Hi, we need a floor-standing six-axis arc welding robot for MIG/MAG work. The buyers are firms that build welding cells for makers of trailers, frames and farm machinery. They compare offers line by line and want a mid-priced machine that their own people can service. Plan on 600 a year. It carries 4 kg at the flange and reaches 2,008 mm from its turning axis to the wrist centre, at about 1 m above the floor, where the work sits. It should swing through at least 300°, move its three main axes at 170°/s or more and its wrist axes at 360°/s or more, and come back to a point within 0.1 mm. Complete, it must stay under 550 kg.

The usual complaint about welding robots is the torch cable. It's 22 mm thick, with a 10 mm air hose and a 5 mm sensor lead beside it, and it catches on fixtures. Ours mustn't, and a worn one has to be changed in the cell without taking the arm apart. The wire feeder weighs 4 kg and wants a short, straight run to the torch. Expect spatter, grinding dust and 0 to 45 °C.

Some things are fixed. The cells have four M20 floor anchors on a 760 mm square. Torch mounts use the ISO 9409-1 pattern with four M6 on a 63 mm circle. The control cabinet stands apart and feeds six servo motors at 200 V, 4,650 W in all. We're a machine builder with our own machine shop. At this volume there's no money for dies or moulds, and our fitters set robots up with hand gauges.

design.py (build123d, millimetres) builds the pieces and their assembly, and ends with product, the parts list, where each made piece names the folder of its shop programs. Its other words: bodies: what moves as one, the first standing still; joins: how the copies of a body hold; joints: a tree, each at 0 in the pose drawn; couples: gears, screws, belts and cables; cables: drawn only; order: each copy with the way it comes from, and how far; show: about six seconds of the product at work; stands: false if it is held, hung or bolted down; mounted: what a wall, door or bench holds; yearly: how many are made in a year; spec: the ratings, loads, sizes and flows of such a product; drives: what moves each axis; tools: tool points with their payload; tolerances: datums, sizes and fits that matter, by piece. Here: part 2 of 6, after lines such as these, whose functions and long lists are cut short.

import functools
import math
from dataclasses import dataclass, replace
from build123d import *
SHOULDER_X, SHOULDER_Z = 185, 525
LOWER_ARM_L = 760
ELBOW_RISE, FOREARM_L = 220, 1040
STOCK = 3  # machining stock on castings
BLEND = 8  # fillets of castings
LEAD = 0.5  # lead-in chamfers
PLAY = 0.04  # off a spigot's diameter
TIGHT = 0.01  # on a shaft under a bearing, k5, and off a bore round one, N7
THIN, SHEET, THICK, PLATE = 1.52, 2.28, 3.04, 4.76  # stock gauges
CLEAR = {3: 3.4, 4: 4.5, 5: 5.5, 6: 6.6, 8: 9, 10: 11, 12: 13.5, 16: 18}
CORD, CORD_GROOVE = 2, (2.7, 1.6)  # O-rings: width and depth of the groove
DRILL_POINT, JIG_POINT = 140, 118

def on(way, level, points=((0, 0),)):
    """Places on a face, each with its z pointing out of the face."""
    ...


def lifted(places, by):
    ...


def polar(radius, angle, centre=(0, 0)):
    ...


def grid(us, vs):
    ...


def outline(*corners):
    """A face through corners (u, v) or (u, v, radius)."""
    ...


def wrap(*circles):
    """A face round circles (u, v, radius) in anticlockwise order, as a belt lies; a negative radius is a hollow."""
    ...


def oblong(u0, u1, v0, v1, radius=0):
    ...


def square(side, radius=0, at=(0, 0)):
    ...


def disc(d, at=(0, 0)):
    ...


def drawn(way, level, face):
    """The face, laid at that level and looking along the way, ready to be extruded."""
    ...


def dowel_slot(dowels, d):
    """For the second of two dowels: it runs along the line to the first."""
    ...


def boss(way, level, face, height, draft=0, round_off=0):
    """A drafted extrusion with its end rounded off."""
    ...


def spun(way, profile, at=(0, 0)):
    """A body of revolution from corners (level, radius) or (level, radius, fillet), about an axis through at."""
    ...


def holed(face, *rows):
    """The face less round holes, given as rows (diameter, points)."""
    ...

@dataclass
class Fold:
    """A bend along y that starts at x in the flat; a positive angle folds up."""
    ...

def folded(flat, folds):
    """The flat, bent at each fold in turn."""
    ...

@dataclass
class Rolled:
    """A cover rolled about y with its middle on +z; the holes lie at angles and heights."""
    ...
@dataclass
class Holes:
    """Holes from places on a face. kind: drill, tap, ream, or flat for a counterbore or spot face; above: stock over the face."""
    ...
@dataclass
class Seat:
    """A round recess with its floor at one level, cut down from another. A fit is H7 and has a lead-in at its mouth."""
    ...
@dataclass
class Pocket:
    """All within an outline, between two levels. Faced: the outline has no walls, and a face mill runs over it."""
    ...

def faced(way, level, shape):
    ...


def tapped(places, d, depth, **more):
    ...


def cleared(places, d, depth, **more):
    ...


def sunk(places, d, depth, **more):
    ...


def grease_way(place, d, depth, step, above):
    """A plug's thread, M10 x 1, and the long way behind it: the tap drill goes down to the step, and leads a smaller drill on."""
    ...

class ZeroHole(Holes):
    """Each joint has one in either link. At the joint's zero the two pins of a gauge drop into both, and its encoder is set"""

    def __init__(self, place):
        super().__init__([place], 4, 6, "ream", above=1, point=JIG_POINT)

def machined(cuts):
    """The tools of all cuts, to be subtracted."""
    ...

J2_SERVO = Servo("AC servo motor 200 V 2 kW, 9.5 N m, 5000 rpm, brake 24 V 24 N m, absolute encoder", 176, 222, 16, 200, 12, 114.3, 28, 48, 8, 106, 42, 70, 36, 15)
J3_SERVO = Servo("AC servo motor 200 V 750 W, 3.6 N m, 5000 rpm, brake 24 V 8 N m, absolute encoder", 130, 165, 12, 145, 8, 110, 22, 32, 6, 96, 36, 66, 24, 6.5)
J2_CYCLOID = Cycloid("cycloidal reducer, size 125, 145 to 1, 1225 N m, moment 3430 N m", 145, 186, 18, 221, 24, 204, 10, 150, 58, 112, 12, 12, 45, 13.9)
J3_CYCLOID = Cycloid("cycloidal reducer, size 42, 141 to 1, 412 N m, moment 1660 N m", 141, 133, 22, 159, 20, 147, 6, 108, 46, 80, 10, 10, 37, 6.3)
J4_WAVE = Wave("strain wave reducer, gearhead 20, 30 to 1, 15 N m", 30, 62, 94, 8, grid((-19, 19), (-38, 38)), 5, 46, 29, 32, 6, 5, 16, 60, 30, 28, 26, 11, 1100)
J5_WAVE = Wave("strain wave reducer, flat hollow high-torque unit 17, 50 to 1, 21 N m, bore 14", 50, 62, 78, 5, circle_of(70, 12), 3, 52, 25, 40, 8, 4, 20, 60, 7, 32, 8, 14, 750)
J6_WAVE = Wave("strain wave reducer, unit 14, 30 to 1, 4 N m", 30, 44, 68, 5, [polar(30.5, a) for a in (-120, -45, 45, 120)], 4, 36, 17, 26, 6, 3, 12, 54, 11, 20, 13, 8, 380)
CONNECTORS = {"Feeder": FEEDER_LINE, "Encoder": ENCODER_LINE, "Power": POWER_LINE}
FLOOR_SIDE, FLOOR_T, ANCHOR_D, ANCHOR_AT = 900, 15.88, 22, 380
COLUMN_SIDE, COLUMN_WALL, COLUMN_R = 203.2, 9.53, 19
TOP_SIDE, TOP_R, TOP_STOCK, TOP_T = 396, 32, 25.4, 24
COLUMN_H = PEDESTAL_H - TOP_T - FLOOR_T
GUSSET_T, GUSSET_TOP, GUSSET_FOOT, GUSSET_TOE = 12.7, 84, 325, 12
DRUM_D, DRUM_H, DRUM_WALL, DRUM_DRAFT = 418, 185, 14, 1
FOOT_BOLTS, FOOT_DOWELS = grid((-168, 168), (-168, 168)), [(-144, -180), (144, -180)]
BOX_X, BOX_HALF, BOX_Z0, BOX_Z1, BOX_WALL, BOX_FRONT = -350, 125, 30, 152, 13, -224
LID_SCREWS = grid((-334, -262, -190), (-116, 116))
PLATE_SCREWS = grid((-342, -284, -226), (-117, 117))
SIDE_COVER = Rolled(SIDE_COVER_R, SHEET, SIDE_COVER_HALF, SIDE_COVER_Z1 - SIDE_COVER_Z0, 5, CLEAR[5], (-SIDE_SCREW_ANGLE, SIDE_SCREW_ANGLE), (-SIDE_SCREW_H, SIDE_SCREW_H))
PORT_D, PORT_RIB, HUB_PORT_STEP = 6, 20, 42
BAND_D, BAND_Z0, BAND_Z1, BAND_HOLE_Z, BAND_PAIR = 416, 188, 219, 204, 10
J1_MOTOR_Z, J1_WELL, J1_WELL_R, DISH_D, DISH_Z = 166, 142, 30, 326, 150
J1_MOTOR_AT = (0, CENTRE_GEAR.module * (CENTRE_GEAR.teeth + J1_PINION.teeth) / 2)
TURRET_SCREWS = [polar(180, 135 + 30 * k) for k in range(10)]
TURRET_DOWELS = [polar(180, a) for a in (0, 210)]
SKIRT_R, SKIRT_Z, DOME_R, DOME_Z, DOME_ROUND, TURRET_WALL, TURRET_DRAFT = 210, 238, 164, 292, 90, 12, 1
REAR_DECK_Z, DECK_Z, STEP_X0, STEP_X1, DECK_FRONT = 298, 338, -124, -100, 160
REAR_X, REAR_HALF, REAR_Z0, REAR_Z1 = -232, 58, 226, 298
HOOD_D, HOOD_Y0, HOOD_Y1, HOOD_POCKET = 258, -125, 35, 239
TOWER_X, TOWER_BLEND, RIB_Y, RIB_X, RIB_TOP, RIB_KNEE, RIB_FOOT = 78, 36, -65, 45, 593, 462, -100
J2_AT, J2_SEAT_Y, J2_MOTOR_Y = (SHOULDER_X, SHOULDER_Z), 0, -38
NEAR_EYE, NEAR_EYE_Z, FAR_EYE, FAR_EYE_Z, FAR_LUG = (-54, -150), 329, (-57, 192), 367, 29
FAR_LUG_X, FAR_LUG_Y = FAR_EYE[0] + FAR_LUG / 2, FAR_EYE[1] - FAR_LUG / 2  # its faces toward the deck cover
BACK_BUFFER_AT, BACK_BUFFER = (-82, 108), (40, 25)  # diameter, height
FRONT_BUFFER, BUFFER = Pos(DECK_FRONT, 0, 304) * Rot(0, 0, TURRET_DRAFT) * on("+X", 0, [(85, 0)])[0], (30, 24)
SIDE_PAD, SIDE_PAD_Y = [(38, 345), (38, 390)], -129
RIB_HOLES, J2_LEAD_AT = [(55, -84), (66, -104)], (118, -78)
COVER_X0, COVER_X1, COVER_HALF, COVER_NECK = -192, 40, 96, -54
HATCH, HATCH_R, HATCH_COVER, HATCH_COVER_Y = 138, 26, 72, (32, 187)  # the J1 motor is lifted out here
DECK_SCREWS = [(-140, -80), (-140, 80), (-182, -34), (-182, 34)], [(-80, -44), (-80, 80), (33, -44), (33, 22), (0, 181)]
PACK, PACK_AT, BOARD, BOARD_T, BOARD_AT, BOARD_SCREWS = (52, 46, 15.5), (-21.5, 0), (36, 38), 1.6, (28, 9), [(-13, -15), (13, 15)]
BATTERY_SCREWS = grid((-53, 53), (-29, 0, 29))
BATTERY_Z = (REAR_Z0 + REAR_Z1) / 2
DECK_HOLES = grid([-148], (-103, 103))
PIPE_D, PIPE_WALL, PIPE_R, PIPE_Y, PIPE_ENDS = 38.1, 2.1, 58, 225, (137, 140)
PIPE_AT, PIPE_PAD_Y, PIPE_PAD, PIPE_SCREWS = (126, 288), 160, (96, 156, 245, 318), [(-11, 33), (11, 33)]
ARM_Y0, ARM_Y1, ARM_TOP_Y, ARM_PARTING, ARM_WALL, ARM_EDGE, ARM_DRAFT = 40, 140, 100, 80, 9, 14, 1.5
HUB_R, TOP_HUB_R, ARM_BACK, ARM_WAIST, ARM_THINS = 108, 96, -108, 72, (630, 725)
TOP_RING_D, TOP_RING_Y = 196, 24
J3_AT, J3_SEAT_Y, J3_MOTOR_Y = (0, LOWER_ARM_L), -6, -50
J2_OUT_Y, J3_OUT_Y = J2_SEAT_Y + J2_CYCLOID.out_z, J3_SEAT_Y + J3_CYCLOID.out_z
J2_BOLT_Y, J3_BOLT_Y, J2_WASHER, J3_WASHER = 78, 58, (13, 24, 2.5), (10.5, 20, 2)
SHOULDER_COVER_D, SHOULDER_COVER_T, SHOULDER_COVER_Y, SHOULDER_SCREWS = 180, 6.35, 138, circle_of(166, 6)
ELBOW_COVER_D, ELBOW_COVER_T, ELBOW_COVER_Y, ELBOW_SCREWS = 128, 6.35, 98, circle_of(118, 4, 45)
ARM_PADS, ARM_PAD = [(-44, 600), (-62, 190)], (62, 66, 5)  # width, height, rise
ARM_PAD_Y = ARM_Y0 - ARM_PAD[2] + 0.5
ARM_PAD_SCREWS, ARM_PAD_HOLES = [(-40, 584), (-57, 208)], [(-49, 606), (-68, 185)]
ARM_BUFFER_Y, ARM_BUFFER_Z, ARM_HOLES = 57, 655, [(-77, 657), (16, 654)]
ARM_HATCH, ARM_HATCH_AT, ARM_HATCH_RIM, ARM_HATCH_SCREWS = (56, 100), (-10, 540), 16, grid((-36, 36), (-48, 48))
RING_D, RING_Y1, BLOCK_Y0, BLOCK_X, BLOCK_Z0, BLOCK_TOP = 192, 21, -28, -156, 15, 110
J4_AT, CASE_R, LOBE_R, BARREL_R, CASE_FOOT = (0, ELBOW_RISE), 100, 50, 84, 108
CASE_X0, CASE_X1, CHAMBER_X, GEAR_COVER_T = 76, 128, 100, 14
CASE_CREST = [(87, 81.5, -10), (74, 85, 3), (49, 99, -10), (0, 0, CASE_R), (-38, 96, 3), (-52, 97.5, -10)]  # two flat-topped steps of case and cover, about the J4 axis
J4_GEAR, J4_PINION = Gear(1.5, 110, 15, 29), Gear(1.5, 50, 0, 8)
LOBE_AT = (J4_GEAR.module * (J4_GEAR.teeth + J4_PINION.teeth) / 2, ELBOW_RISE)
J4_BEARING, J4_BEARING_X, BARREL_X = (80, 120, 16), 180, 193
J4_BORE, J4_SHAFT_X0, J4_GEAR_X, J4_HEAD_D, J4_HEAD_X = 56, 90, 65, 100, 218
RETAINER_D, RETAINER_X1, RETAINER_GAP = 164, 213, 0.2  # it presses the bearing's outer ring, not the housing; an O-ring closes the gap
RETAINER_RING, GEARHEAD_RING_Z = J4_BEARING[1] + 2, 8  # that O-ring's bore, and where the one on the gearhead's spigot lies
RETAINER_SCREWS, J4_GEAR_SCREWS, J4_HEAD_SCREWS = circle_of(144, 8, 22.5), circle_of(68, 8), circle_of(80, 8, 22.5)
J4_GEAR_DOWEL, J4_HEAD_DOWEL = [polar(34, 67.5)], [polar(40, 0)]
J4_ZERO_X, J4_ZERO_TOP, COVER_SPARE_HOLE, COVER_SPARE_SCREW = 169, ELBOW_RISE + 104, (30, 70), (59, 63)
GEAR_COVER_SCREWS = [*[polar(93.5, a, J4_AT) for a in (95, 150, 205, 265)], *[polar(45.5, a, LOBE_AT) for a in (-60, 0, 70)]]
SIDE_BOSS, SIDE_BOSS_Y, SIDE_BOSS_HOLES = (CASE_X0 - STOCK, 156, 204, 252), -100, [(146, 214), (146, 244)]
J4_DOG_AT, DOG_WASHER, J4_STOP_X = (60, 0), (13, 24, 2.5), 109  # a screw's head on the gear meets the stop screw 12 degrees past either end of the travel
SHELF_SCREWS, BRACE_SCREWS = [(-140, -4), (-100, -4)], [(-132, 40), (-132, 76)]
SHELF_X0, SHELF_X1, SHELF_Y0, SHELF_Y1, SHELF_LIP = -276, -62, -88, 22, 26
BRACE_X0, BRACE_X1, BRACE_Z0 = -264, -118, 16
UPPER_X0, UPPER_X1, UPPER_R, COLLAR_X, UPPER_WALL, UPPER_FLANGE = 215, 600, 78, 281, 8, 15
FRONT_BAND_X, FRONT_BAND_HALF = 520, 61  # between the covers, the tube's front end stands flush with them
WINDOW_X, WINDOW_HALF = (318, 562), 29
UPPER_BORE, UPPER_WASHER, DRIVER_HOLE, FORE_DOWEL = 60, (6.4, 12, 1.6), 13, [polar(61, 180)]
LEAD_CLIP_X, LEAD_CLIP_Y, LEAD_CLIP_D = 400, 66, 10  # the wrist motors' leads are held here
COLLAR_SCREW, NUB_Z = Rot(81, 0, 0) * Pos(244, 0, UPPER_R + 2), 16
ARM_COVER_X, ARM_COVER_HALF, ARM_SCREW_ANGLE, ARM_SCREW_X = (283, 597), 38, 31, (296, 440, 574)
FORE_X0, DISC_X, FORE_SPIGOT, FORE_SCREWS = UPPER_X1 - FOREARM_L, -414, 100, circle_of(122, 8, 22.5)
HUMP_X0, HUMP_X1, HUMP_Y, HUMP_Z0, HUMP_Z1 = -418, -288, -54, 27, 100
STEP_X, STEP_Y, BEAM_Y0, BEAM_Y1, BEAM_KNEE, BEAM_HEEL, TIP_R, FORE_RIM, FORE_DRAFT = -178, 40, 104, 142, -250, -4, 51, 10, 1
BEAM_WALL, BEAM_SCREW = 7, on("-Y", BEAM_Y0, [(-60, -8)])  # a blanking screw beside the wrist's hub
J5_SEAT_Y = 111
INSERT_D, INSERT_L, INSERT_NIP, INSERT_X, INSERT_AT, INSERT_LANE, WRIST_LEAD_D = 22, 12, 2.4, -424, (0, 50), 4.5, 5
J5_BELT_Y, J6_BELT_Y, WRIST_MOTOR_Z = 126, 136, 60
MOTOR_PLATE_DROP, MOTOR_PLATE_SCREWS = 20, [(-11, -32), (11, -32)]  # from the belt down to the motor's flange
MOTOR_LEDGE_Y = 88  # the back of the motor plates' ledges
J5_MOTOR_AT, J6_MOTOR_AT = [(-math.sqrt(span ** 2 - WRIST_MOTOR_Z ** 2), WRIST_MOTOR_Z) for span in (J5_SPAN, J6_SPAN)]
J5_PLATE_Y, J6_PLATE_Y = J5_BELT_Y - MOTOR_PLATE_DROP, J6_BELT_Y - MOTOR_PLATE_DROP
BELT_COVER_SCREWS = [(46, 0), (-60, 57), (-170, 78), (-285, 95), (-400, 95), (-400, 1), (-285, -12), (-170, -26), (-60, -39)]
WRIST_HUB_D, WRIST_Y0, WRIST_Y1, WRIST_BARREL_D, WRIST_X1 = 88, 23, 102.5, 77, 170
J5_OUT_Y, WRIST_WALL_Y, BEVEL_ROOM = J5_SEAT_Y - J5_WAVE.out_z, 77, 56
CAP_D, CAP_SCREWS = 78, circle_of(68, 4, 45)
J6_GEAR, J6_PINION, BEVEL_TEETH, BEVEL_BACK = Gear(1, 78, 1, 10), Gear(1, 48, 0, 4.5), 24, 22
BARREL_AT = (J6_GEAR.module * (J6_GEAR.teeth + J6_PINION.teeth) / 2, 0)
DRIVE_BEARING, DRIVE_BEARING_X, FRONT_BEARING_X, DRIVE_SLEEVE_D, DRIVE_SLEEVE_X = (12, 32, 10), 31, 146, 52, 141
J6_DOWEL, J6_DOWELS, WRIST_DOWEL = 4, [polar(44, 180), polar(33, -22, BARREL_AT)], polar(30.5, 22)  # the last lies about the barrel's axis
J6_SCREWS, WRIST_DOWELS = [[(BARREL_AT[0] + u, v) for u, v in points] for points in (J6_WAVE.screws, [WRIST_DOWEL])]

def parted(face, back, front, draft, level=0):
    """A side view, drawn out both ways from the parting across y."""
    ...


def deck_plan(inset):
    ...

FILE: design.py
def turret_body():
    low = BAND_Z1 - STOCK - 2
    with BuildPart() as turret:
        add(spun("+Z", [(low - 1, 0), (low - 1, SKIRT_R), (SKIRT_Z, SKIRT_R, 15), (DOME_Z, DOME_R, DOME_ROUND), (DOME_Z, 0)]))
        tower = outline((146, 232), (226, 398, 60), (280, 442), (RIB_X, RIB_TOP + 28, 20), (RIB_X, RIB_KNEE, 60), (RIB_FOOT, 270), (RIB_FOOT, 232))
        add(boss("-Y", 0, tower, -HOOD_Y0, TURRET_DRAFT, 16) + boss("+Y", 0, tower, HOOD_Y1 - 4, TURRET_DRAFT, 8))
        fillet(turret.edges(Select.NEW), TOWER_BLEND)
        extrude(drawn("+Z", REAR_DECK_Z + 20, outline((-150, RIB_Y), (TOWER_X, RIB_Y, 10), (TOWER_X + 3, 100), (-150, 100))), amount=RIB_TOP, mode=Mode.SUBTRACT)  # behind the hood only the rib stays
        add(boss("-Y", 0, disc(HOOD_D, J2_AT), -HOOD_Y0, TURRET_DRAFT, 3) + boss("+Y", 0, disc(HOOD_D, J2_AT), HOOD_Y1, TURRET_DRAFT, 4))
        add(boss("-Y", -100, oblong(NEAR_EYE[0] - 24, NEAR_EYE[0] + 24, 240, NEAR_EYE_Z + STOCK, 9), 72, TURRET_DRAFT, 8))  # lug of the near lifting eye
        fillet(turret.edges(Select.NEW), BLEND)
        side = outline((REAR_X - STOCK, REAR_Z0), (DECK_FRONT, REAR_Z0), (DECK_FRONT, DECK_Z + 5, 10), (STEP_X1 + 7.5, DECK_Z + 5), (STEP_X0 + 7, REAR_DECK_Z + STOCK), (REAR_X - STOCK, REAR_DECK_Z + STOCK))
        add(parted(side, -130, 210, TURRET_DRAFT) & boss("+Z", low, deck_plan(0), 150))
        fillet([e for e in turret.edges(Select.NEW) if e.center().X < -115 and abs(e.center().Y) > REAR_HALF + 2 and e.center().Z < REAR_DECK_Z - 3], BLEND)
        add(boss("+Y", FAR_LUG_Y, oblong(FAR_LUG_X - FAR_LUG, FAR_LUG_X, 280, FAR_EYE_Z + STOCK, 6), FAR_LUG, TURRET_DRAFT, 5))
        add(boss("-Y", HOOD_Y0 + 2, oblong(16, 60, 294, 410, 18), HOOD_Y0 + 3 - SIDE_PAD_Y, 20))
        add(boss("+Y", 70, oblong(*PIPE_PAD, 12), PIPE_PAD_Y + STOCK - 70, TURRET_DRAFT))
        add(parted(oblong(-300, 400, low, 700), -250, 250, TURRET_DRAFT), mode=Mode.INTERSECT)
    return turret.part


def turret_room():
    wall, flange = TURRET_WALL, BAND_Z1 + 24
    with BuildPart() as room:
        add(spun("+Z", [(BAND_Z1 - 10, 0), (BAND_Z1 - 10, 160), (flange, 160), (flange, 189, 3), (DOME_Z - wall, DOME_R - 6, DOME_ROUND - wall - 2), (DOME_Z - wall, 0)]))
        side = outline((REAR_X - 10, flange - 3), (-190, flange - 3), (-170, flange + 1), (DECK_FRONT - wall, flange + 1), (DECK_FRONT - wall, DECK_Z - wall + 1, 6), (STEP_X1 + 14, DECK_Z - wall + 1, 8),
                       (STEP_X0 + 14, REAR_DECK_Z - wall + 1, 8), (REAR_X - 10, REAR_DECK_Z - wall + 1))
        add(boss("+Y", -130, side, 340) & boss("+Z", flange - 5, deck_plan(wall), 120))
        extrude(drawn("+Y", PIPE_PAD_Y - 22, oblong(PIPE_PAD[0] - 10, 220, BAND_Z1, DECK_Z)), amount=70, mode=Mode.SUBTRACT)  # wall behind the pipe's pad
        extrude(drawn("+Y", 100, disc(PIPE_D - 2 * STOCK, PIPE_AT)), amount=PIPE_PAD_Y - 90)
        extrude(drawn("+Z", BAND_Z1 - 10, square(J1_WELL, J1_WELL_R, J1_MOTOR_AT)), amount=60)
        extrude(drawn("+Z", 270, outline((-168, -26, 8), (-128, -42, 8), (24, -34, 10), (24, 76, 10), (-128, 66, 8), (-168, 26, 8))), amount=85)  # opening under the deck cover
        extrude(drawn("+Z", 270, square(HATCH, HATCH_R, J1_MOTOR_AT)), amount=85)
        extrude(drawn("+Z", DECK_Z - 1, oblong(COVER_X1 - 2, HATCH_COVER + 4, HATCH_COVER_Y[0] - 4, 66, 4)), amount=12)  # no cutter reaches the deck beside the hood
        extrude(drawn("+Y", HOOD_Y0 + wall, outline((93, 280, 6), (154, 280, 6), (204, 388, 6), (93, 410, 6))), amount=HOOD_Y1 - HOOD_Y0 - 2 * wall - 4)
        extrude(drawn("+Y", HOOD_Y0 + 20, outline((-30, 290, 8), (110, 290, 8), (110, 408, 8), (46, 430, 8))), amount=RIB_Y - HOOD_Y0 - 20 - wall)
        extrude(drawn("+Z", 380, disc(48, J2_LEAD_AT)), amount=70)  # way of the J2 motor's cable and its plug
        add(boss("+Y", HOOD_Y0 - 1, disc(HOOD_POCKET, J2_AT), J2_MOTOR_Y - STOCK - HOOD_Y0 + 1, 1.5, 3))
        seat, pilot = J2_SEAT_Y - J2_CYCLOID.below, J2_SERVO.pilot / 2 - STOCK
        add(spun("+Y", [(HOOD_Y1 + 1, 0), (HOOD_Y1 + 1, 117), (J2_SEAT_Y + STOCK, 116, 3), (J2_SEAT_Y + STOCK, J2_CYCLOID.body / 2 - STOCK),
                        (seat + 1, J2_CYCLOID.body / 2 - STOCK - 1), (seat + 1, pilot), (J2_MOTOR_Y - 5, pilot), (J2_MOTOR_Y - 5, 0)], J2_AT))
    return room.part


# The grease ports lean past the reducer's spigot and its O-ring, into channels in the floor of its seat.
J2_PORTS, J2_PORT_Y, J2_PORT_LEAN, J2_CHANNEL = (165, 195), -8, 24, (14, 6)  # the channel's width and depth
J2_PLUGS = [Pos(SHOULDER_X, J2_PORT_Y, SHOULDER_Z) * Rot(0, 90 - a, 0) * Pos(0, 0, HOOD_D / 2 - 3) * Rot(-J2_PORT_LEAN, 0, 0) for a in J2_PORTS]


def grease_channel(angle):
    r = J2_CHANNEL[0] / 2
    return wrap(*[(*polar(radius, angle, J2_AT), r) for radius in (J2_SERVO.pilot / 2 - r, J2_CYCLOID.body / 2 - r - LEAD)])


def turret_cuts():
    seat = J2_SEAT_Y - J2_CYCLOID.below - 2
    deck = outline((STEP_X1 - 16, COVER_NECK - 2, 10), (COVER_X1 + 2, COVER_NECK - 2, 10), (COVER_X1 + 2, 54), (HATCH_COVER + 3, 54, 10), (HATCH_COVER + 3, 222, 10),
                   (FAR_LUG_X + 0.5, 222, 10), (FAR_LUG_X + 0.5, FAR_LUG_Y - 0.3), (STEP_X1 - 16, FAR_LUG_Y - 0.3, 10))
    return [
        faced("-Z", BAND_Z1, disc(2 * SKIRT_R + 40)),
        Pocket("+Z", REAR_DECK_Z, REAR_DECK_Z + 8, oblong(REAR_X - 20, STEP_X0 + 4, -134, 170, 10)),
        Pocket("+Z", DECK_Z, DECK_Z + 6, deck),
        Seat("+Z", NEAR_EYE_Z, NEAR_EYE_Z + 6, 32, NEAR_EYE),
        Pocket("+Z", RIB_TOP, RIB_TOP + 12, oblong(RIB_X - 20, TOWER_X + 2, HOOD_Y0 - 20, RIB_Y + 12, 10)),
        Seat("+Z", FAR_EYE_Z, FAR_EYE_Z + 6, 46, FAR_EYE),
        Pocket("+Z", REAR_Z0 - 1, REAR_DECK_Z, oblong(REAR_X - 20, REAR_X, -REAR_HALF - 12, REAR_HALF + 12, 10)),
        Seat("-Y", J2_MOTOR_Y, J2_MOTOR_Y - 8, J2_SERVO.corner + 4, J2_AT),
        Seat("+Y", J2_SEAT_Y, J2_SEAT_Y + 8, J2_CYCLOID.flange + 4, J2_AT),
        Seat("+Y", seat, J2_SEAT_Y, J2_CYCLOID.body, J2_AT, True),
        Seat("+Y", J2_MOTOR_Y - 1, seat, J2_SERVO.pilot, J2_AT, True),
        *[Pocket("+Y", seat - J2_CHANNEL[1], seat, grease_channel(a)) for a in J2_PORTS],
        Pocket("+Y", PIPE_PAD_Y, PIPE_PAD_Y + 30, oblong(PIPE_PAD[0] - 1, PIPE_PAD[1] + 20, PIPE_PAD[2] - 1, PIPE_PAD[3] + 1, 10)),
        Seat("+Y", PIPE_ENDS[1] - 6, PIPE_PAD_Y, PIPE_D + 0.9, PIPE_AT),
        tapped(on("-Z", BAND_Z1, TURRET_SCREWS), 10, 17),
        Holes(on("-Z", BAND_Z1, TURRET_DOWELS[:1]), 10, 14, "ream"),
        Pocket("-Z", BAND_Z1 + 13, BAND_Z1, dowel_slot(TURRET_DOWELS, 10 + PLAY / 2)),
        tapped(on("+Z", REAR_DECK_Z, DECK_SCREWS[0]), 4, TURRET_WALL, through=True),
        tapped(on("+Z", DECK_Z, DECK_SCREWS[1]), 4, TURRET_WALL, through=True),
        tapped(on("+Z", REAR_DECK_Z, DECK_HOLES), 5, 7),
        tapped(on("+Y", PIPE_PAD_Y, [(PIPE_AT[0] + u, PIPE_AT[1] - v) for u, v in PIPE_SCREWS]), 6, 13),
        tapped(on("+Z", DECK_Z, [BACK_BUFFER_AT]), 8, TURRET_WALL, through=True),
        tapped(on("+Z", NEAR_EYE_Z, [NEAR_EYE]) + on("+Z", FAR_EYE_Z, [FAR_EYE]), 10, 20),
        tapped(on("-X", REAR_X, [(y, BATTERY_Z + z) for y, z in BATTERY_SCREWS]), 4, 11),
        tapped(on("-Y", J2_MOTOR_Y, J2_SERVO.screws(J2_AT)), 12, 16.7),
        tapped(on("+Y", J2_SEAT_Y, J2_CYCLOID.case_screws(J2_AT)), 10, 19),
        Holes(on("-Y", SIDE_PAD_Y, SIDE_PAD), 22, 0, "flat", above=2),
        tapped(on("-Y", SIDE_PAD_Y, SIDE_PAD), 10, 15),
        tapped(on("+Z", RIB_TOP, RIB_HOLES), 8, 14),
        tapped([FRONT_BUFFER], 8, TURRET_WALL, through=True),
        Holes(J2_PLUGS, 5, HOOD_D / 2 - J2_CYCLOID.body / 2 + 3.5, above=6, point=JIG_POINT),
        tapped(J2_PLUGS, 10, 11, above=6, pitch=1),
        ZeroHole(*on("+X", SHOULDER_X + HOOD_D / 2, [(HOOD_Y1 - 12, SHOULDER_Z)])),
    ]


def make_turret():
    with BuildPart() as turret:
        add(turret_body())
        add(turret_room(), mode=Mode.SUBTRACT)
        add(machined(turret_cuts()), mode=Mode.SUBTRACT)
    return turret.part


def arm_side(inset=0):
    """The lower arm from the side: a straight back, and a hollow front that the folded forearm lies in."""
    return wrap((0, 0, HUB_R - inset), (ARM_WAIST + 1000, 390, -1000 - inset), (0, LOWER_ARM_L, TOP_HUB_R - inset), (ARM_BACK + 301, 400, 300 - inset))


def arm_front(inset=0):
    """The lower arm from the front: it thins toward the elbow."""
    return outline((0, -150), (ARM_Y1 - inset, -150), (ARM_Y1 - inset, ARM_THINS[0] - inset / 5, 120), (ARM_TOP_Y - inset, ARM_THINS[1] - inset / 5, 80), (ARM_TOP_Y - inset, 900), (0, 900))


def on_flank(side):
    """The place of a buffer on the arm's back (-1) or front (1)."""
    flank = max((e for e in arm_side().edges().filter_by(GeomType.LINE) if side * e.center().X > 0), key=lambda e: e.center().Y)
    way = flank.tangent_at(0)
    x = flank.center().X + (ARM_BUFFER_Z - flank.center().Y) * way.X / way.Y
    return Plane((x, ARM_PARTING, ARM_BUFFER_Z), x_dir=(0, 1, 0), z_dir=(way.Y, 0, -way.X)).location * Rot(0, -ARM_DRAFT, 0) * Pos(ARM_BUFFER_Y - ARM_PARTING, 0, 0)


ARM_BUFFERS = [on_flank(-1), on_flank(1)]


@dataclass
class HubPort:
    """A grease port in a hub of the lower arm: from the rim, at an angle from +z toward +x, to a short hole in the reducer's seat."""
    at: tuple
    seat_y: float
    y: float
    angle: float
    rim: float
    inner: float

    def place(self, radius):
        return Pos(self.at[0], self.y, self.at[1]) * Rot(0, self.angle, 0) * Pos(0, 0, radius)

    def cuts(self):
        return [Holes(on("-Y", self.seat_y, [polar(self.inner, 90 - self.angle, self.at)]), PORT_D + 2, self.y - self.seat_y + 1),
                *grease_way(self.place(self.rim), PORT_D, self.rim - self.inner, HUB_PORT_STEP, 2)]


J2_HUB_PORT = HubPort((0, 0), J2_OUT_Y, (J2_OUT_Y + J2_BOLT_Y) / 2, 135, HUB_R - 1, 14)
J3_HUB_PORT = HubPort(J3_AT, J3_OUT_Y, (J3_OUT_Y + J3_BOLT_Y) / 2, 18, TOP_RING_D / 2 - 1.5, 11)


def lower_arm_body():
    with BuildPart() as arm:
        extrude(drawn("+Y", ARM_PARTING, arm_side()), amount=ARM_Y1 - ARM_PARTING + 5, taper=ARM_DRAFT)
        extrude(drawn("+X", -150, arm_front()), amount=300, mode=Mode.INTERSECT)
        fillet([e for e in arm.edges() if e.bounding_box().min.Y > ARM_PARTING + 1 and abs(e.tangent_at(0.3).X) < 0.9999], ARM_EDGE)
        add(boss("-Y", ARM_PARTING, arm_side(), ARM_PARTING - ARM_Y0, ARM_DRAFT, ARM_EDGE))
        add(boss("-Y", ARM_PARTING, disc(TOP_RING_D, J3_AT), ARM_PARTING - TOP_RING_Y, ARM_DRAFT, 2))
        width, height, rise = ARM_PAD
        for x, z in ARM_PADS:
            add(boss("-Y", ARM_Y0 + 3, oblong(x - width / 2, x + width / 2, z - height / 2, z + height / 2, 20), rise + 3, 25, 2))
    return arm.part


def arm_hatch(rim=0, at=(0, 0)):
    (x, z), (half_x, half_z) = at, (size / 2 + rim for size in ARM_HATCH)
    return oblong(x - half_x, x + half_x, z - half_z, z + half_z, 16)


def lower_arm_room():
    with BuildPart() as room:
        extrude(drawn("+Y", ARM_Y0 + ARM_WALL, arm_side(ARM_WALL + 2)), amount=ARM_Y1 - ARM_Y0)
        extrude(drawn("+X", -150, arm_front(ARM_WALL)), amount=300, mode=Mode.INTERSECT)
        fillet([e for e in room.edges() if abs(e.tangent_at(0.3).X) < 0.9999 and abs(e.tangent_at(0.3).Y) < 0.9999], 7)
        extrude([drawn("+Y", 0, disc(2 * HUB_R + 4)), drawn("+Y", 0, disc(ELBOW_COVER_D + 2, J3_AT))], amount=ARM_Y1, mode=Mode.SUBTRACT)  # the hubs
        add([place * boss("-Z", 0, disc(24), 24, 0, 4) for place in ARM_BUFFERS], mode=Mode.SUBTRACT)
        add(J3_HUB_PORT.place(0) * boss("+Z", 0, square(PORT_RIB, 5), TOP_HUB_R), mode=Mode.SUBTRACT)  # rib over the grease port
        add(spun("+Y", [(J2_BOLT_Y + STOCK, 0), (J2_BOLT_Y + STOCK, HUB_R - 12, 7), (ARM_Y1 - 14, HUB_R - 12, 7), (ARM_Y1 - 14, 75), (ARM_Y1 + 1, 75), (ARM_Y1 + 1, 0)]))
        extrude(drawn("+Z", 50, oblong(-62, 50, J2_BOLT_Y + 6, ARM_Y1 - 15, 8)), amount=80)
        add(boss("-Y", ARM_Y1 + 1, arm_hatch(at=ARM_HATCH_AT), ARM_WALL + 2))
        extrude(drawn("+Z", LOWER_ARM_L - 80, oblong(-22, 22, J3_BOLT_Y + 9, ELBOW_COVER_Y - 7, 8)), amount=45)  # the harness passes into the hub here
        add(boss("-Y", ARM_TOP_Y + 1, disc(106, J3_AT), ARM_TOP_Y + 1 - J3_BOLT_Y - STOCK, 2, 3))
        add(boss("+Y", ARM_Y0 - 1, disc(J2_CYCLOID.body), J2_OUT_Y - 6 - ARM_Y0, 3, 3))
        add(boss("+Y", TOP_RING_Y - 1, disc(J3_CYCLOID.body, J3_AT), J3_OUT_Y - 6 - TOP_RING_Y, 3, 3))
    return room.part


def lower_arm_cuts():
    return [
        Seat("-Y", J2_OUT_Y - 4, ARM_Y0 - 1, J2_CYCLOID.body + 5),
        Seat("-Y", J2_OUT_Y, J2_OUT_Y - 4, J2_CYCLOID.out_d, fit=True),
        Seat("-Y", J3_OUT_Y - 4, TOP_RING_Y - 1, J3_CYCLOID.body + 5, J3_AT),
        Seat("-Y", J3_OUT_Y, J3_OUT_Y - 4, J3_CYCLOID.out_d, J3_AT, True),
        Seat("+Y", SHOULDER_COVER_Y, ARM_Y1 + 1, SHOULDER_COVER_D + 2),
        Seat("+Y", J2_BOLT_Y, J2_BOLT_Y + 2 * STOCK, J2_CYCLOID.out_pcd + J2_WASHER[1] + 2),
        Seat("+Y", ELBOW_COVER_Y, ARM_TOP_Y + 14, ELBOW_COVER_D + 2, J3_AT),
        Seat("+Y", J3_BOLT_Y, J3_BOLT_Y + 2 * STOCK, J3_CYCLOID.out_pcd + J3_WASHER[1] + 2, J3_AT),
        cleared(on("-Y", J2_OUT_Y, J2_CYCLOID.out_screws()), 12, J2_BOLT_Y - J2_OUT_Y),
        cleared(on("-Y", J3_OUT_Y, J3_CYCLOID.out_screws(J3_AT)), 10, J3_BOLT_Y - J3_OUT_Y),
        tapped(on("+Y", SHOULDER_COVER_Y, SHOULDER_SCREWS), 4, 12, through=True),
        tapped(on("+Y", ELBOW_COVER_Y, [(x, LOWER_ARM_L + z) for x, z in ELBOW_SCREWS]), 4, 10),
        Holes(on("-Y", ARM_PAD_Y, ARM_PAD_SCREWS), 12, 0, "flat", above=1),
        tapped(on("-Y", ARM_PAD_Y, ARM_PAD_SCREWS), 6, ARM_WALL + ARM_PAD[2], through=True),
        tapped(on("-Y", ARM_PAD_Y, ARM_PAD_HOLES), 4, 7, above=1),
        tapped(ARM_BUFFERS, 8, 16),
        Holes(on("-Y", ARM_Y0, ARM_HOLES), 4, 4),
        tapped(on("+Y", ARM_Y1, [(ARM_HATCH_AT[0] + u, ARM_HATCH_AT[1] + v) for u, v in ARM_HATCH_SCREWS]), 4, ARM_WALL, through=True),
        *J2_HUB_PORT.cuts(),
        *J3_HUB_PORT.cuts(),
        ZeroHole(*on("+X", HUB_R, [(ARM_Y0 + 22, 0)])),
        ZeroHole(*on("+X", TOP_RING_D / 2 - 1, [(TOP_RING_Y + 8, LOWER_ARM_L)])),
    ]


def make_lower_arm():
    with BuildPart() as arm:
        add(lower_arm_body())
        add(lower_arm_room(), mode=Mode.SUBTRACT)
        add(machined(lower_arm_cuts()), mode=Mode.SUBTRACT)
    return arm.part


def elbow_body():
    with BuildPart() as elbow:
        case = wrap((*LOBE_AT, LOBE_R), *[(y, ELBOW_RISE + z, r) for y, z, r in CASE_CREST], (*J4_AT, CASE_R), (-44, CASE_FOOT + 12, 12), (0, CASE_FOOT + 10, 12), (68, CASE_FOOT + 12, 12))
        add(boss("+X", CASE_X0 - 10, case, 80) & parted(oblong(CASE_X0 - STOCK - 2, CASE_X1 + STOCK + 2, 0, 400), -110, 180, 1))
        add(spun("+X", [(CASE_X1, 0), (CASE_X1, BARREL_R + 1), (BARREL_X + 2, BARREL_R), (BARREL_X + 6, 0)], J4_AT))
        fillet(elbow.edges(Select.NEW), BLEND)
        add(parted(oblong(J4_ZERO_X - 21, J4_ZERO_X + 21, 280, J4_ZERO_TOP, 4), -22, 22, 2))  # block of the J4 zero hole
        fillet(elbow.edges(Select.NEW), 4)
        web = outline((54, -20, 10), (112, 78, 60), (186, 130, 10), (186, 170, 8), (84, 170, 8), (84, 100, 10), (54, 60, 10))
        add(boss("-Y", 0, web, 46, 1.5, 6) + boss("+Y", 0, web, RING_Y1 - 1, 1.5, 4))
        fillet(elbow.edges(Select.NEW), 6)
        add(boss("-Y", -60, oblong(*SIDE_BOSS, 5), -60 - SIDE_BOSS_Y + 1, 2, 2))
        block = outline((BLOCK_X, BLOCK_Z0, 6), (-60, BLOCK_Z0), (80, 30), (94, BLOCK_TOP + 2.5), (BLOCK_X, BLOCK_TOP + 2.5, 6))
        add(boss("-Y", 0, block, 2 - BLOCK_Y0, 1.5, 3) + boss("+Y", 0, block, RING_Y1 - 2, 1.5, 3))
        add(boss("-Y", 0, disc(RING_D), STOCK - J3_MOTOR_Y, 1.5, 9) + boss("+Y", 0, disc(RING_D), RING_Y1, 1.5, 2))
    return elbow.part


def elbow_room():
    seat, pilot = J3_SEAT_Y - J3_CYCLOID.below, J3_SERVO.pilot / 2 - STOCK
    with BuildPart() as room:
        add(boss("+X", CASE_X0 - 10, wrap((*LOBE_AT, J4_PINION.tip / 2 + 2), (*J4_AT, J4_GEAR.tip / 2 + 3)), CHAMBER_X - CASE_X0 + 10, 0, 3))
        add(spun("+X", [(CHAMBER_X - 5, 0), (CHAMBER_X - 5, 72), (166, 72, 8), (166, 50), (J4_BEARING_X + STOCK, 50), (J4_BEARING_X + STOCK, 57), (BARREL_X + 10, 57), (BARREL_X + 10, 0)], J4_AT))
        extrude(drawn("+X", CHAMBER_X - 5, disc(J4_WAVE.body - 2 * STOCK, LOBE_AT)), amount=45)
        add(spun("+Y", [(RING_Y1 + 1, 0), (RING_Y1 + 1, 84), (J3_SEAT_Y + STOCK, 83), (J3_SEAT_Y + STOCK, J3_CYCLOID.body / 2 - STOCK),
                        (seat + 1, J3_CYCLOID.body / 2 - STOCK), (seat + 1, pilot), (J3_MOTOR_Y - 5, pilot), (J3_MOTOR_Y - 5, 0)]))
    return room.part


J3_PORT_Y, J3_PORT_ANGLE = -36, 195  # this grease port opens between the reducer's back and the motor's spigot
J3_PLUG = [Pos(0, J3_PORT_Y, 0) * Rot(0, J3_PORT_ANGLE, 0) * Pos(0, 0, RING_D / 2 - 3)]
J4_PLUG, J4_STOP = on("-Y", SIDE_BOSS_Y, [(128, 226)]), on("-Y", SIDE_BOSS_Y, [(J4_STOP_X, ELBOW_RISE)])

GEARHEAD_MOUTH = Seat("+X", CASE_X1 - 2, CASE_X1, J4_WAVE.body, LOBE_AT, True)  # leads the gearhead's O-ring in

def elbow_cuts():
    seat, gearhead = J3_SEAT_Y - J3_CYCLOID.below - 2, [(LOBE_AT[0] + u, LOBE_AT[1] + v) for u, v in J4_WAVE.screws]
    ring_floor = BARREL_X + RETAINER_GAP - CORD_GROOVE[1]
    return [
        Seat("-Y", J3_MOTOR_Y, J3_MOTOR_Y - 2 * STOCK, RING_D),
        Pocket("-Y", BLOCK_Y0, BLOCK_Y0 - 4, oblong(BLOCK_X - 20, BRACE_X1 + 2, -5, 135, 10)),
        Pocket("-Y", RING_Y1, BLOCK_Y0 - 4, oblong(BLOCK_X - 20, SHELF_X1 + 20, BLOCK_TOP, 135, 10)),
        Seat("+Y", J3_SEAT_Y, J3_SEAT_Y + 8, J3_CYCLOID.flange + 4),
        Seat("+Y", seat, J3_SEAT_Y, J3_CYCLOID.body, fit=True),
        Seat("+Y", J3_MOTOR_Y - 1, seat, J3_SERVO.pilot, fit=True),
        Pocket("-X", CASE_X0, CASE_X0 - 6, oblong(-122, 192, ELBOW_RISE - CASE_R - 0.5, 345, 10)),
        Seat("-X", CASE_X1 + 5, CHAMBER_X, J4_WAVE.body, LOBE_AT, True),
        faced("+X", BARREL_X, disc(2 * BARREL_R + 20, J4_AT)),
        Seat("+X", ring_floor, BARREL_X, RETAINER_RING + 2 * CORD + 0.2, J4_AT),
        Seat("+X", J4_BEARING_X, ring_floor, J4_BEARING[1], J4_AT, True),
        Seat("+X", J4_BEARING_X - 15, J4_BEARING_X, 106, J4_AT),
        Pocket("+X", CASE_X1, CASE_X1 + 10, oblong(BARREL_R + 3, 190, ELBOW_RISE - 58, ELBOW_RISE + 58, 10)),
        tapped(on("-Y", J3_MOTOR_Y, J3_SERVO.screws()), 8, 16),
        tapped(on("+Y", J3_SEAT_Y, J3_CYCLOID.case_screws()), 6, 17),
        tapped(on("-X", CASE_X0, GEAR_COVER_SCREWS), 4, 13),
        tapped(on("+X", BARREL_X, [(y, ELBOW_RISE + z) for y, z in RETAINER_SCREWS]), 6, 14),
        tapped(on("+X", CASE_X1, gearhead), 5, 14),
        tapped(on("+Z", BLOCK_TOP, SHELF_SCREWS), 8, 18),
        tapped(on("-Y", BLOCK_Y0, BRACE_SCREWS), 8, 18),
        tapped(on("-Y", SIDE_BOSS_Y, SIDE_BOSS_HOLES), 5, 10, above=1),
        Holes(J3_PLUG, 5, RING_D / 2 - J3_SERVO.pilot / 2, through=True, above=3),
        Holes(J4_PLUG, 5, -SIDE_BOSS_Y - 70, through=True, above=1),
        tapped(J3_PLUG + J4_PLUG, 10, 11, above=3, pitch=1),
        tapped(J4_STOP, 10, -SIDE_BOSS_Y - 71, through=True, above=1),
        ZeroHole(*on("+X", RING_D / 2, [(RING_Y1 - 10, 0)])),
        ZeroHole(*on("+Z", J4_ZERO_TOP, [(J4_ZERO_X, 0)])),
    ]


def make_elbow():
    with BuildPart() as elbow:
        add(elbow_body())
        add(elbow_room(), mode=Mode.SUBTRACT)
        add(machined([*elbow_cuts(), GEARHEAD_MOUTH]), mode=Mode.SUBTRACT)
    return elbow.part


def upper_arm_body():
    with BuildPart() as arm:
        add(spun("+X", [(UPPER_X0 - 6, 0), (UPPER_X0 - 2, UPPER_R + 2), (COLLAR_X - 2, UPPER_R + 2), (COLLAR_X, UPPER_R), (UPPER_X1 + STOCK, UPPER_R), (UPPER_X1 + STOCK, 0)]))
        band = spun("+X", [(FRONT_BAND_X - 1, 0), (FRONT_BAND_X - 1, UPPER_R - 1), (FRONT_BAND_X, UPPER_R + THIN), (UPPER_X1 + STOCK, UPPER_R + THIN), (UPPER_X1 + STOCK, 0)])
        add(band & parted(oblong(COLLAR_X, FOREARM_L, -FRONT_BAND_HALF, FRONT_BAND_HALF), -2 * UPPER_R, 2 * UPPER_R, 1))
        add(boss("-Y", 8 - UPPER_R, disc(8, (COLLAR_X - 3, NUB_Z)), 12, 5, 2))  # nub on the collar
    return arm.part


def upper_arm_room():
    inner, rear, front, bore = UPPER_R - UPPER_WALL, UPPER_X0 + UPPER_FLANGE + 2, UPPER_X1 - UPPER_FLANGE - 2, UPPER_BORE / 2 - STOCK
    with BuildPart() as room:
        add(spun("+X", [(UPPER_X0 - 10, 0), (UPPER_X0 - 10, bore), (rear, bore), (rear, inner, 8), (front, inner, 3), (front, FORE_SPIGOT / 2 - STOCK), (UPPER_X1 + 10, FORE_SPIGOT / 2 - STOCK), (UPPER_X1 + 10, 0)]))
        extrude(drawn("+Y", LEAD_CLIP_Y, oblong(LEAD_CLIP_X - 12, LEAD_CLIP_X + 12, -30, 30)), amount=UPPER_WALL, mode=Mode.SUBTRACT)  # seat of the lead clip
        extrude(drawn("+Z", 0, oblong(*WINDOW_X, -WINDOW_HALF, WINDOW_HALF, 16)), amount=UPPER_R + 5, both=True)
    return room.part


ARM_COVER_MID = sum(ARM_COVER_X) / 2
ARM_COVERS = [Rot(roll, 0, 0) * Pos(ARM_COVER_MID, 0, 0) * Rot(0, 0, 90) for roll in (0, 180)]
ARM_COVER = Rolled(UPPER_R, THIN, ARM_COVER_HALF, ARM_COVER_X[1] - ARM_COVER_X[0], 5, CLEAR[4], (-ARM_SCREW_ANGLE, ARM_SCREW_ANGLE), [ARM_COVER_MID - x for x in ARM_SCREW_X])
ARM_COVER_SCREWS = [cover * p for cover in ARM_COVERS for p in ARM_COVER.screws()]


LEAD_CLIP_SCREW = on("+Y", UPPER_R, [(LEAD_CLIP_X, 0)])


def upper_arm_cuts():
    return [
        faced("-X", UPPER_X0, disc(2 * UPPER_R + 30)),
        Seat("-X", J4_HEAD_X, UPPER_X0, J4_HEAD_D, fit=True),
        Seat("-X", UPPER_X0 + UPPER_FLANGE + STOCK, J4_HEAD_X, UPPER_BORE),
        faced("+X", UPPER_X1, disc(2 * UPPER_R + 30)),
        Seat("+X", UPPER_X1 - UPPER_FLANGE - STOCK, UPPER_X1, FORE_SPIGOT, fit=True),
        cleared(on("-X", J4_HEAD_X, J4_HEAD_SCREWS), 6, UPPER_X0 + UPPER_FLANGE + 2 - J4_HEAD_X),
        cleared(on("+X", UPPER_X1, FORE_SCREWS), 6, UPPER_FLANGE + 2),
        Holes(on("-X", UPPER_X0, FORE_SCREWS), DRIVER_HOLE, UPPER_FLANGE + 5, through=True),  # the forearm's screws and their driver pass here
        Holes(on("-X", J4_HEAD_X, J4_HEAD_DOWEL), 6, 7, "ream"),
        Holes(on("+X", UPPER_X1, FORE_DOWEL), 6, 7, "ream"),
        tapped(lifted(ARM_COVER_SCREWS, -THIN), 4, UPPER_WALL + 0.5, through=True),
        tapped([COLLAR_SCREW], 6, UPPER_WALL + 2.5, through=True),
        cleared(LEAD_CLIP_SCREW, 5, UPPER_R - LEAD_CLIP_Y),
        ZeroHole(*on("+Z", UPPER_R + 2, [(UPPER_X0 + 10, 0)])),
    ]


def washer_seats():
    """The inner faces of both flanges."""
    rear, front, rim = UPPER_X0 + UPPER_FLANGE, UPPER_X1 - UPPER_FLANGE, UPPER_WASHER[1] + 2
    return [Seat("+X", rear, rear + 6, 2 * math.hypot(*J4_HEAD_SCREWS[0]) + rim), Seat("-X", front, front - 6, 2 * math.hypot(*FORE_SCREWS[0]) + rim)]


def make_upper_arm():
    with BuildPart() as arm:
        add(upper_arm_body())
        add(upper_arm_room(), mode=Mode.SUBTRACT)
        add(machined(upper_arm_cuts() + washer_seats()), mode=Mode.SUBTRACT)
    return arm.part


def beam_side(inset=0):
    """The forearm from the side: the motor hump, and the beam that falls to the wrist."""
    corner = 20
    return wrap((0, 0, TIP_R - inset), (BEAM_KNEE - 20, HUMP_Z1 - 90, 90 - inset), (HUMP_X0 + corner, HUMP_Z1 - corner, corner - inset), (HUMP_X0 + corner, BEAM_HEEL + corner, corner - inset))


def forearm_steps(inset=0):
    """The forearm from above: it steps back from the hump to the beam, to clear the wrist."""
    return outline((-460, 200), (-460, HUMP_Y + inset), (HUMP_X1 - 8 - inset, HUMP_Y + inset, 24 - inset), (HUMP_X1 + 4 - inset, STEP_Y + inset, 14 + inset), (STEP_X - 4 - inset, STEP_Y + inset, 24 - inset),
                   (STEP_X + 10 - inset, BEAM_Y0 + inset, 14 + inset), (80, BEAM_Y0 + inset), (80, 200))


def forearm_body():
    rim = BEAM_Y1 + STOCK
    with BuildPart() as arm:
        extrude(drawn("-Y", rim, beam_side()), amount=rim - HUMP_Y + 5, taper=FORE_DRAFT)
        extrude(drawn("+Z", -80, forearm_steps()), amount=200, mode=Mode.INTERSECT)
        fillet([e for e in arm.edges() if e.bounding_box().max.Y < rim - 1 and abs(e.tangent_at(0.3).Z) < 0.9999 or abs(e.center().Y - HUMP_Y) < 0.1 and e.center().X < HUMP_X0 + 6], 9)
        extrude(drawn("+X", -460, outline((-100, -80), (STEP_Y - 1, -80), (STEP_Y - 1, HUMP_Z0, 10), (HUMP_Y + 14, HUMP_Z0 + 2), (HUMP_Y - 2, HUMP_Z0 + 14), (-100, HUMP_Z0 + 14))), amount=200, mode=Mode.SUBTRACT)
        add(spun("+X", [(FORE_X0 - 7, 0), (FORE_X0 - 7, FORE_SPIGOT / 2 + 2), (FORE_X0 - STOCK, FORE_SPIGOT / 2 + STOCK), (FORE_X0 - STOCK, UPPER_R + 1), (DISC_X, UPPER_R + 1, 14), (DISC_X + 4, 0)]))
        add(boss("-Y", 8 - UPPER_R, disc(8, (FORE_X0 + 6, NUB_Z)), 10.5, 5, 2))  # nub on the flange
    return arm.part


def forearm_room():
    with BuildPart() as room:
        extrude(drawn("-Y", BEAM_Y1 + 10, beam_side(FORE_RIM)), amount=BEAM_Y1 - HUMP_Y + 10)
        extrude(drawn("+Z", -80, forearm_steps(BEAM_WALL)), amount=200, mode=Mode.INTERSECT)
        bevel = (HUMP_Y + 16, HUMP_Z0 + 10, BLEND), (HUMP_Y, HUMP_Z0 + 22)  # the wall follows the bevel under the hump
        extrude(drawn("+X", -460, outline((HUMP_Y, -80), (STEP_Y + 7, -80), (STEP_Y + 7, HUMP_Z0 + 9, 12), *bevel)), amount=200, mode=Mode.SUBTRACT)
        extrude(drawn("+Y", BEAM_Y0 - 1, disc(2 * TIP_R - 8)), amount=J5_SEAT_Y + STOCK - BEAM_Y0 + 1, mode=Mode.SUBTRACT)
        for (x, _), level in ((J5_MOTOR_AT, J5_PLATE_Y), (J6_MOTOR_AT, J6_PLATE_Y)):  # ledges of the motor plates
            extrude(drawn("-Y", level + STOCK, oblong(x - 26, x + 26, -20, WRIST_MOTOR_Z - 24, 4)), amount=level + STOCK - MOTOR_LEDGE_Y, mode=Mode.SUBTRACT)
        extrude(drawn("+Y", BEAM_Y0 - 5, disc(J5_WAVE.body - 2 * STOCK)), amount=25)
        extrude(drawn("+X", FORE_X0 - 12, disc(J4_BORE - 4)), amount=DISC_X - FORE_X0 + 18)
        extrude(drawn("+X", FORE_X0 - 12, wrap((0, 0, INSERT_D / 2 + 2), (*INSERT_AT, INSERT_D / 2 + 2))), amount=INSERT_X - FORE_X0 + 12)  # way of the leads and their insert
    return room.part


def forearm_cuts():
    ledges = [(at, level, [(at[0] + u, at[1] + v) for u, v in MOTOR_PLATE_SCREWS]) for at, level in ((J6_MOTOR_AT, J6_PLATE_Y), (J5_MOTOR_AT, J5_PLATE_Y))]
    spigot = Face(disc(2 * UPPER_R + 44).outer_wire(), [disc(FORE_SPIGOT - PLAY).outer_wire()])
    return [
        faced("+Y", BEAM_Y1, oblong(HUMP_X0 - 20, TIP_R + 20, -UPPER_R - 20, HUMP_Z1 + 20)),
        Seat("+Y", J5_SEAT_Y, J5_SEAT_Y + 2 * STOCK, J5_WAVE.flange + 2),
        Seat("+Y", BEAM_Y0 - 1, J5_SEAT_Y, J5_WAVE.body, fit=True),
        *[Pocket("+Y", level, level + 2 * STOCK, oblong(x - 25, x + 25, z - 42, z - 8, 6.5)) for (x, z), level, _ in ledges],
        faced("-X", FORE_X0 - 4, disc(FORE_SPIGOT + 30)),
        Pocket("-X", FORE_X0, FORE_X0 - 8, spigot),
        Holes(on("-X", INSERT_X, [INSERT_AT]), INSERT_D, INSERT_L, "flat"),
        Holes(on("-X", INSERT_X, [INSERT_AT]), INSERT_D - 3, HUMP_X0 + FORE_RIM + 1 - INSERT_X, through=True),
        tapped(on("+Y", BEAM_Y1, BELT_COVER_SCREWS), 4, 10),
        tapped(on("+Y", J5_SEAT_Y, J5_WAVE.screws), 3, J5_SEAT_Y - BEAM_Y0, through=True),
        tapped([p for _, level, screws in ledges for p in on("+Y", level, screws)], 4, 10),
        tapped(on("-X", FORE_X0, FORE_SCREWS), 6, 15),
        tapped(BEAM_SCREW, 5, BEAM_WALL, through=True),
        Holes(on("-X", FORE_X0, FORE_DOWEL), 6, 6, "ream"),
        ZeroHole(*on("-Z", -TIP_R, [(0, BEAM_Y0 + 18)])),
    ]


def make_forearm():
    with BuildPart() as arm:
        add(forearm_body())
        add(forearm_room(), mode=Mode.SUBTRACT)
        add(machined(forearm_cuts()), mode=Mode.SUBTRACT)
    return arm.part


def wrist_body():
    hub, barrel = WRIST_HUB_D / 2, WRIST_BARREL_D / 2
    with BuildPart() as wrist:
        add(spun("+Y", [(WRIST_Y0 - 2, 0), (WRIST_Y0 - 2, hub), (WRIST_Y1 + 2, hub), (WRIST_Y1 + 2, 0)]))
        add(spun("+X", [(0, 0), (0, barrel), (WRIST_X1 + 2, barrel), (WRIST_X1 + 4, 0)], BARREL_AT))
        fillet(wrist.edges(Select.NEW), 5)
    return wrist.part


def wrist_room():
    mouth = DRIVE_SLEEVE_D / 2 - STOCK
    with BuildPart() as room:
        add(boss("+Y", 0, disc(BEVEL_ROOM), WRIST_WALL_Y - STOCK, 0, 2.5))
        add(boss("-Y", WRIST_Y1 + 10, disc(J5_WAVE.body - 2), WRIST_Y1 + 4 - J5_OUT_Y, 0, 3))
        add(spun("+X", [(50, 0), (50, 30, 8), (DRIVE_SLEEVE_X - 8, 30, 6), (DRIVE_SLEEVE_X, mouth, 6), (WRIST_X1 + 10, mouth), (WRIST_X1 + 10, 0)], BARREL_AT))
    return room.part


MITRE_SCREW_Z = 4
# Grease goes in by the one plug, where a key also reaches the mitre gear's set screw, and out by the other
WRIST_PLUGS = [Rot(0, a, 0) * Pos(0, BARREL_AT[0] - BEVEL_BACK + MITRE_SCREW_Z, WRIST_HUB_D / 2 - 1) for a in (10, 190)]


def wrist_cuts():
    flange = WRIST_X1 - J6_WAVE.flange_t
    return [
        faced("+Y", WRIST_Y1, disc(WRIST_HUB_D + 20)),
        Seat("+Y", J5_OUT_Y + 3, WRIST_Y1, J5_WAVE.body + 4),
        Seat("+Y", J5_OUT_Y, J5_OUT_Y + 3, J5_WAVE.out_d, fit=True),
        Seat("+Y", J5_OUT_Y - CROSS_BEARING[2], J5_OUT_Y, CROSS_BEARING[1] - TIGHT, fit=True),
        Seat("+Y", WRIST_WALL_Y - 2 * STOCK, J5_OUT_Y - CROSS_BEARING[2], CROSS_BEARING[1] - 4),
        faced("-Y", WRIST_Y0, disc(WRIST_HUB_D + 20)),
        Seat("-Y", WRIST_WALL_Y, WRIST_WALL_Y - 2 * STOCK, BEVEL_ROOM - 2),
        faced("+X", WRIST_X1 - 0.2, disc(WRIST_BARREL_D + 20, BARREL_AT)),
        Seat("+X", flange, WRIST_X1, J6_WAVE.flange + 1, BARREL_AT),
        Seat("+X", WRIST_X1 - J6_WAVE.rear_z - 1, flange, J6_WAVE.rear_d, BARREL_AT, True),
        Seat("+X", DRIVE_SLEEVE_X - 7, WRIST_X1 - J6_WAVE.rear_z - 1, DRIVE_SLEEVE_D, BARREL_AT, True),
        Seat("+X", DRIVE_BEARING_X + DRIVE_BEARING[2], 52, DRIVE_BEARING[1] + 2, BARREL_AT),
        Seat("+X", DRIVE_BEARING_X, DRIVE_BEARING_X + DRIVE_BEARING[2], DRIVE_BEARING[1] - TIGHT, BARREL_AT, True),
        Seat("+X", 20, DRIVE_BEARING_X, 28, BARREL_AT),
        cleared(on("+Y", J5_OUT_Y, J5_WAVE.out_screws()), 4, J5_OUT_Y - WRIST_WALL_Y + STOCK),
        sunk(on("-Y", WRIST_WALL_Y, J5_WAVE.out_screws()), 4, 4),
        tapped(on("-Y", WRIST_Y0, CAP_SCREWS), 3, 8),
        tapped(on("+X", flange, J6_SCREWS), 4, 12),
        Holes(on("+X", flange, WRIST_DOWELS), J6_DOWEL, 6, "ream"),
        tapped(WRIST_PLUGS, 10, (WRIST_HUB_D - BEVEL_ROOM) / 2, through=True, above=1, pitch=1),
        ZeroHole(*on("-Z", -WRIST_HUB_D / 2, [(0, WRIST_Y1 - 10)])),
    ]


def make_wrist():
    with BuildPart() as wrist:
        add(wrist_body())
        add(wrist_room(), mode=Mode.SUBTRACT)
        add(machined(wrist_cuts()), mode=Mode.SUBTRACT)
    return wrist.part


# ================================================================ pedestal
def floor_flat():
    return holed(square(FLOOR_SIDE, 20), (ANCHOR_D, grid((-ANCHOR_AT, ANCHOR_AT), (-ANCHOR_AT, ANCHOR_AT))))


def make_floor_plate():
    with BuildPart() as plate:
        extrude(floor_flat(), amount=FLOOR_T)
    return plate.part


def make_column():
    with BuildPart() as column:
        extrude(square(COLUMN_SIDE, COLUMN_R), amount=COLUMN_H)
        extrude(square(COLUMN_SIDE - 2 * COLUMN_WALL, COLUMN_R - COLUMN_WALL), amount=COLUMN_H, mode=Mode.SUBTRACT)
    return column.part


def gusset_flat():
    return outline((0, 0), (GUSSET_FOOT, 0), (GUSSET_FOOT, GUSSET_TOE), (GUSSET_TOP, COLUMN_H), (0, COLUMN_H))


def make_gusset():
    with BuildPart() as gusset:
        extrude(gusset_flat(), amount=GUSSET_T)
    return gusset.part


def top_flat():
    return square(TOP_SIDE, TOP_R)


def top_plate_cuts():
    return [tapped(on("+Z", TOP_T, FOOT_BOLTS), 16, TOP_T, through=True), Holes(on("+Z", TOP_T, FOOT_DOWELS), 10, 12, "ream")]


def make_top_plate():
    with BuildPart() as plate:
        extrude(top_flat(), amount=TOP_T)
        add(machined(top_plate_cuts()), mode=Mode.SUBTRACT)
    return plate.part


# ================================================================ covers and brackets of sheet
def short_edges(part, length):
    return [e for e in part.edges().filter_by(GeomType.LINE) if abs(e.length - length) < 1e-3]


def make_side_cover():
    with BuildPart() as cover:
        revolve(SIDE_COVER.section(), axis=Axis.Y, revolution_arc=2 * SIDE_COVER.half_angle)
        fillet(short_edges(cover, SHEET), SIDE_COVER.corner)
        add(Holes(SIDE_COVER.screws(), SIDE_COVER.hole, SHEET, through=True).tools(), mode=Mode.SUBTRACT)
    return cover.part


def make_arm_cover():
    with BuildPart() as cover:
        revolve(ARM_COVER.section(), axis=Axis.Y, revolution_arc=2 * ARM_COVER.half_angle)
        fillet(short_edges(cover, THIN), ARM_COVER.corner)
        add(Holes(ARM_COVER.screws(), ARM_COVER.hole, THIN, through=True).tools(), mode=Mode.SUBTRACT)
    return cover.part


def lid_flat():
    lid = outline((BOX_X, -BOX_HALF, 8), (-181, -BOX_HALF, 3), (-181, BOX_HALF, 3), (BOX_X, BOX_HALF, 8)) - disc(DRUM_D + 3)
    return holed(lid.faces()[0], (CLEAR[4], LID_SCREWS))


def make_box_lid():
    with BuildPart() as lid:
        extrude(lid_flat(), amount=SHEET, dir=(0, 0, 1))
    return lid.part


def socket_flat():
    return holed(oblong(BOX_X, -218, -BOX_HALF, BOX_HALF, 8), (CLEAR[5], PLATE_SCREWS), *[(c.body + 0.5, [c.at]) for c in CONNECTORS.values()])


def socket_plate_cuts():
    return [tapped(on("+Z", THICK, c.screws(c.at)), c.screw, THICK, through=True) for c in CONNECTORS.values()]


def make_socket_plate():
    with BuildPart() as plate:
        extrude(socket_flat(), amount=THICK)
        add(machined(socket_plate_cuts()), mode=Mode.SUBTRACT)
    return plate.part


STEP_ANGLE, DECK_BEND_R = 60, 1.5
STEP_SETBACK = (2 * DECK_BEND_R + THIN) * (1 - math.cos(math.radians(STEP_ANGLE)))
STEP_SLOPE = (DECK_Z - REAR_DECK_Z - STEP_SETBACK) / math.sin(math.radians(STEP_ANGLE))
DECK_UP = Fold(STEP_X0 - 2, STEP_ANGLE, DECK_BEND_R, THIN)
DECK_FOLDS = [DECK_UP, Fold(DECK_UP.x + DECK_UP.allowance + STEP_SLOPE, -STEP_ANGLE, DECK_BEND_R, THIN)]


def deck_flat():
    """The cover over the J1 motor, in the flat; its upper step is shifted by what the slope is longer than its run."""
    foot, top = DECK_FOLDS[0].x + DECK_UP.allowance, DECK_FOLDS[1].x
    step_run = (2 * DECK_BEND_R + THIN) * math.sin(math.radians(STEP_ANGLE)) + STEP_SLOPE * math.cos(math.radians(STEP_ANGLE))
    shift = 2 * DECK_UP.allowance + STEP_SLOPE - step_run
    near, far = HATCH_COVER_Y
    upper = [(COVER_X1, COVER_NECK, 10), (COVER_X1, near, 3), (HATCH_COVER, near, HATCH_R), (HATCH_COVER, far, 30), (FAR_LUG_X + 14, far, 4),
             (FAR_LUG_X + 4, FAR_LUG_Y - 1, 4), (-HATCH_COVER, FAR_LUG_Y - 1, HATCH_R), (-HATCH_COVER, ARM_Y1, 3)]
    flat = outline((COVER_X0, -44, 5), (-146, -COVER_HALF, 8), (foot + 8, -COVER_HALF, 4), (top - 6, COVER_NECK, 4), *[(x + shift, y, r) for x, y, r in upper],
                   (top - 6, ARM_Y1, 4), (foot + 8, COVER_HALF, 4), (-146, COVER_HALF, 8), (COVER_X0, 44, 5))
    return holed(flat, (CLEAR[4], DECK_SCREWS[0] + [(x + shift, y) for x, y in DECK_SCREWS[1]]), (CLEAR[8], [(BACK_BUFFER_AT[0] + shift, BACK_BUFFER_AT[1])]))


def make_deck_cover():
    with BuildPart() as cover:
        add(folded(deck_flat(), DECK_FOLDS))
    return cover.part


def battery_outline():
    return oblong(-REAR_HALF, REAR_HALF, REAR_Z0 - BATTERY_Z, REAR_Z1 - BATTERY_Z, 3)


def battery_cover_flat():
    return holed(battery_outline(), (CLEAR[4], BATTERY_SCREWS))


def make_battery_cover():
    with BuildPart() as cover:
        extrude(battery_cover_flat(), amount=THICK)
    return cover.part


def board_outline():
    return oblong(-BOARD[0] / 2, BOARD[0] / 2, -BOARD[1] / 2, BOARD[1] / 2, 4)


def make_battery_board():
    with BuildPart() as board:
        extrude(holed(board_outline(), (3.2, BOARD_SCREWS)), amount=BOARD_T)
    return board.part
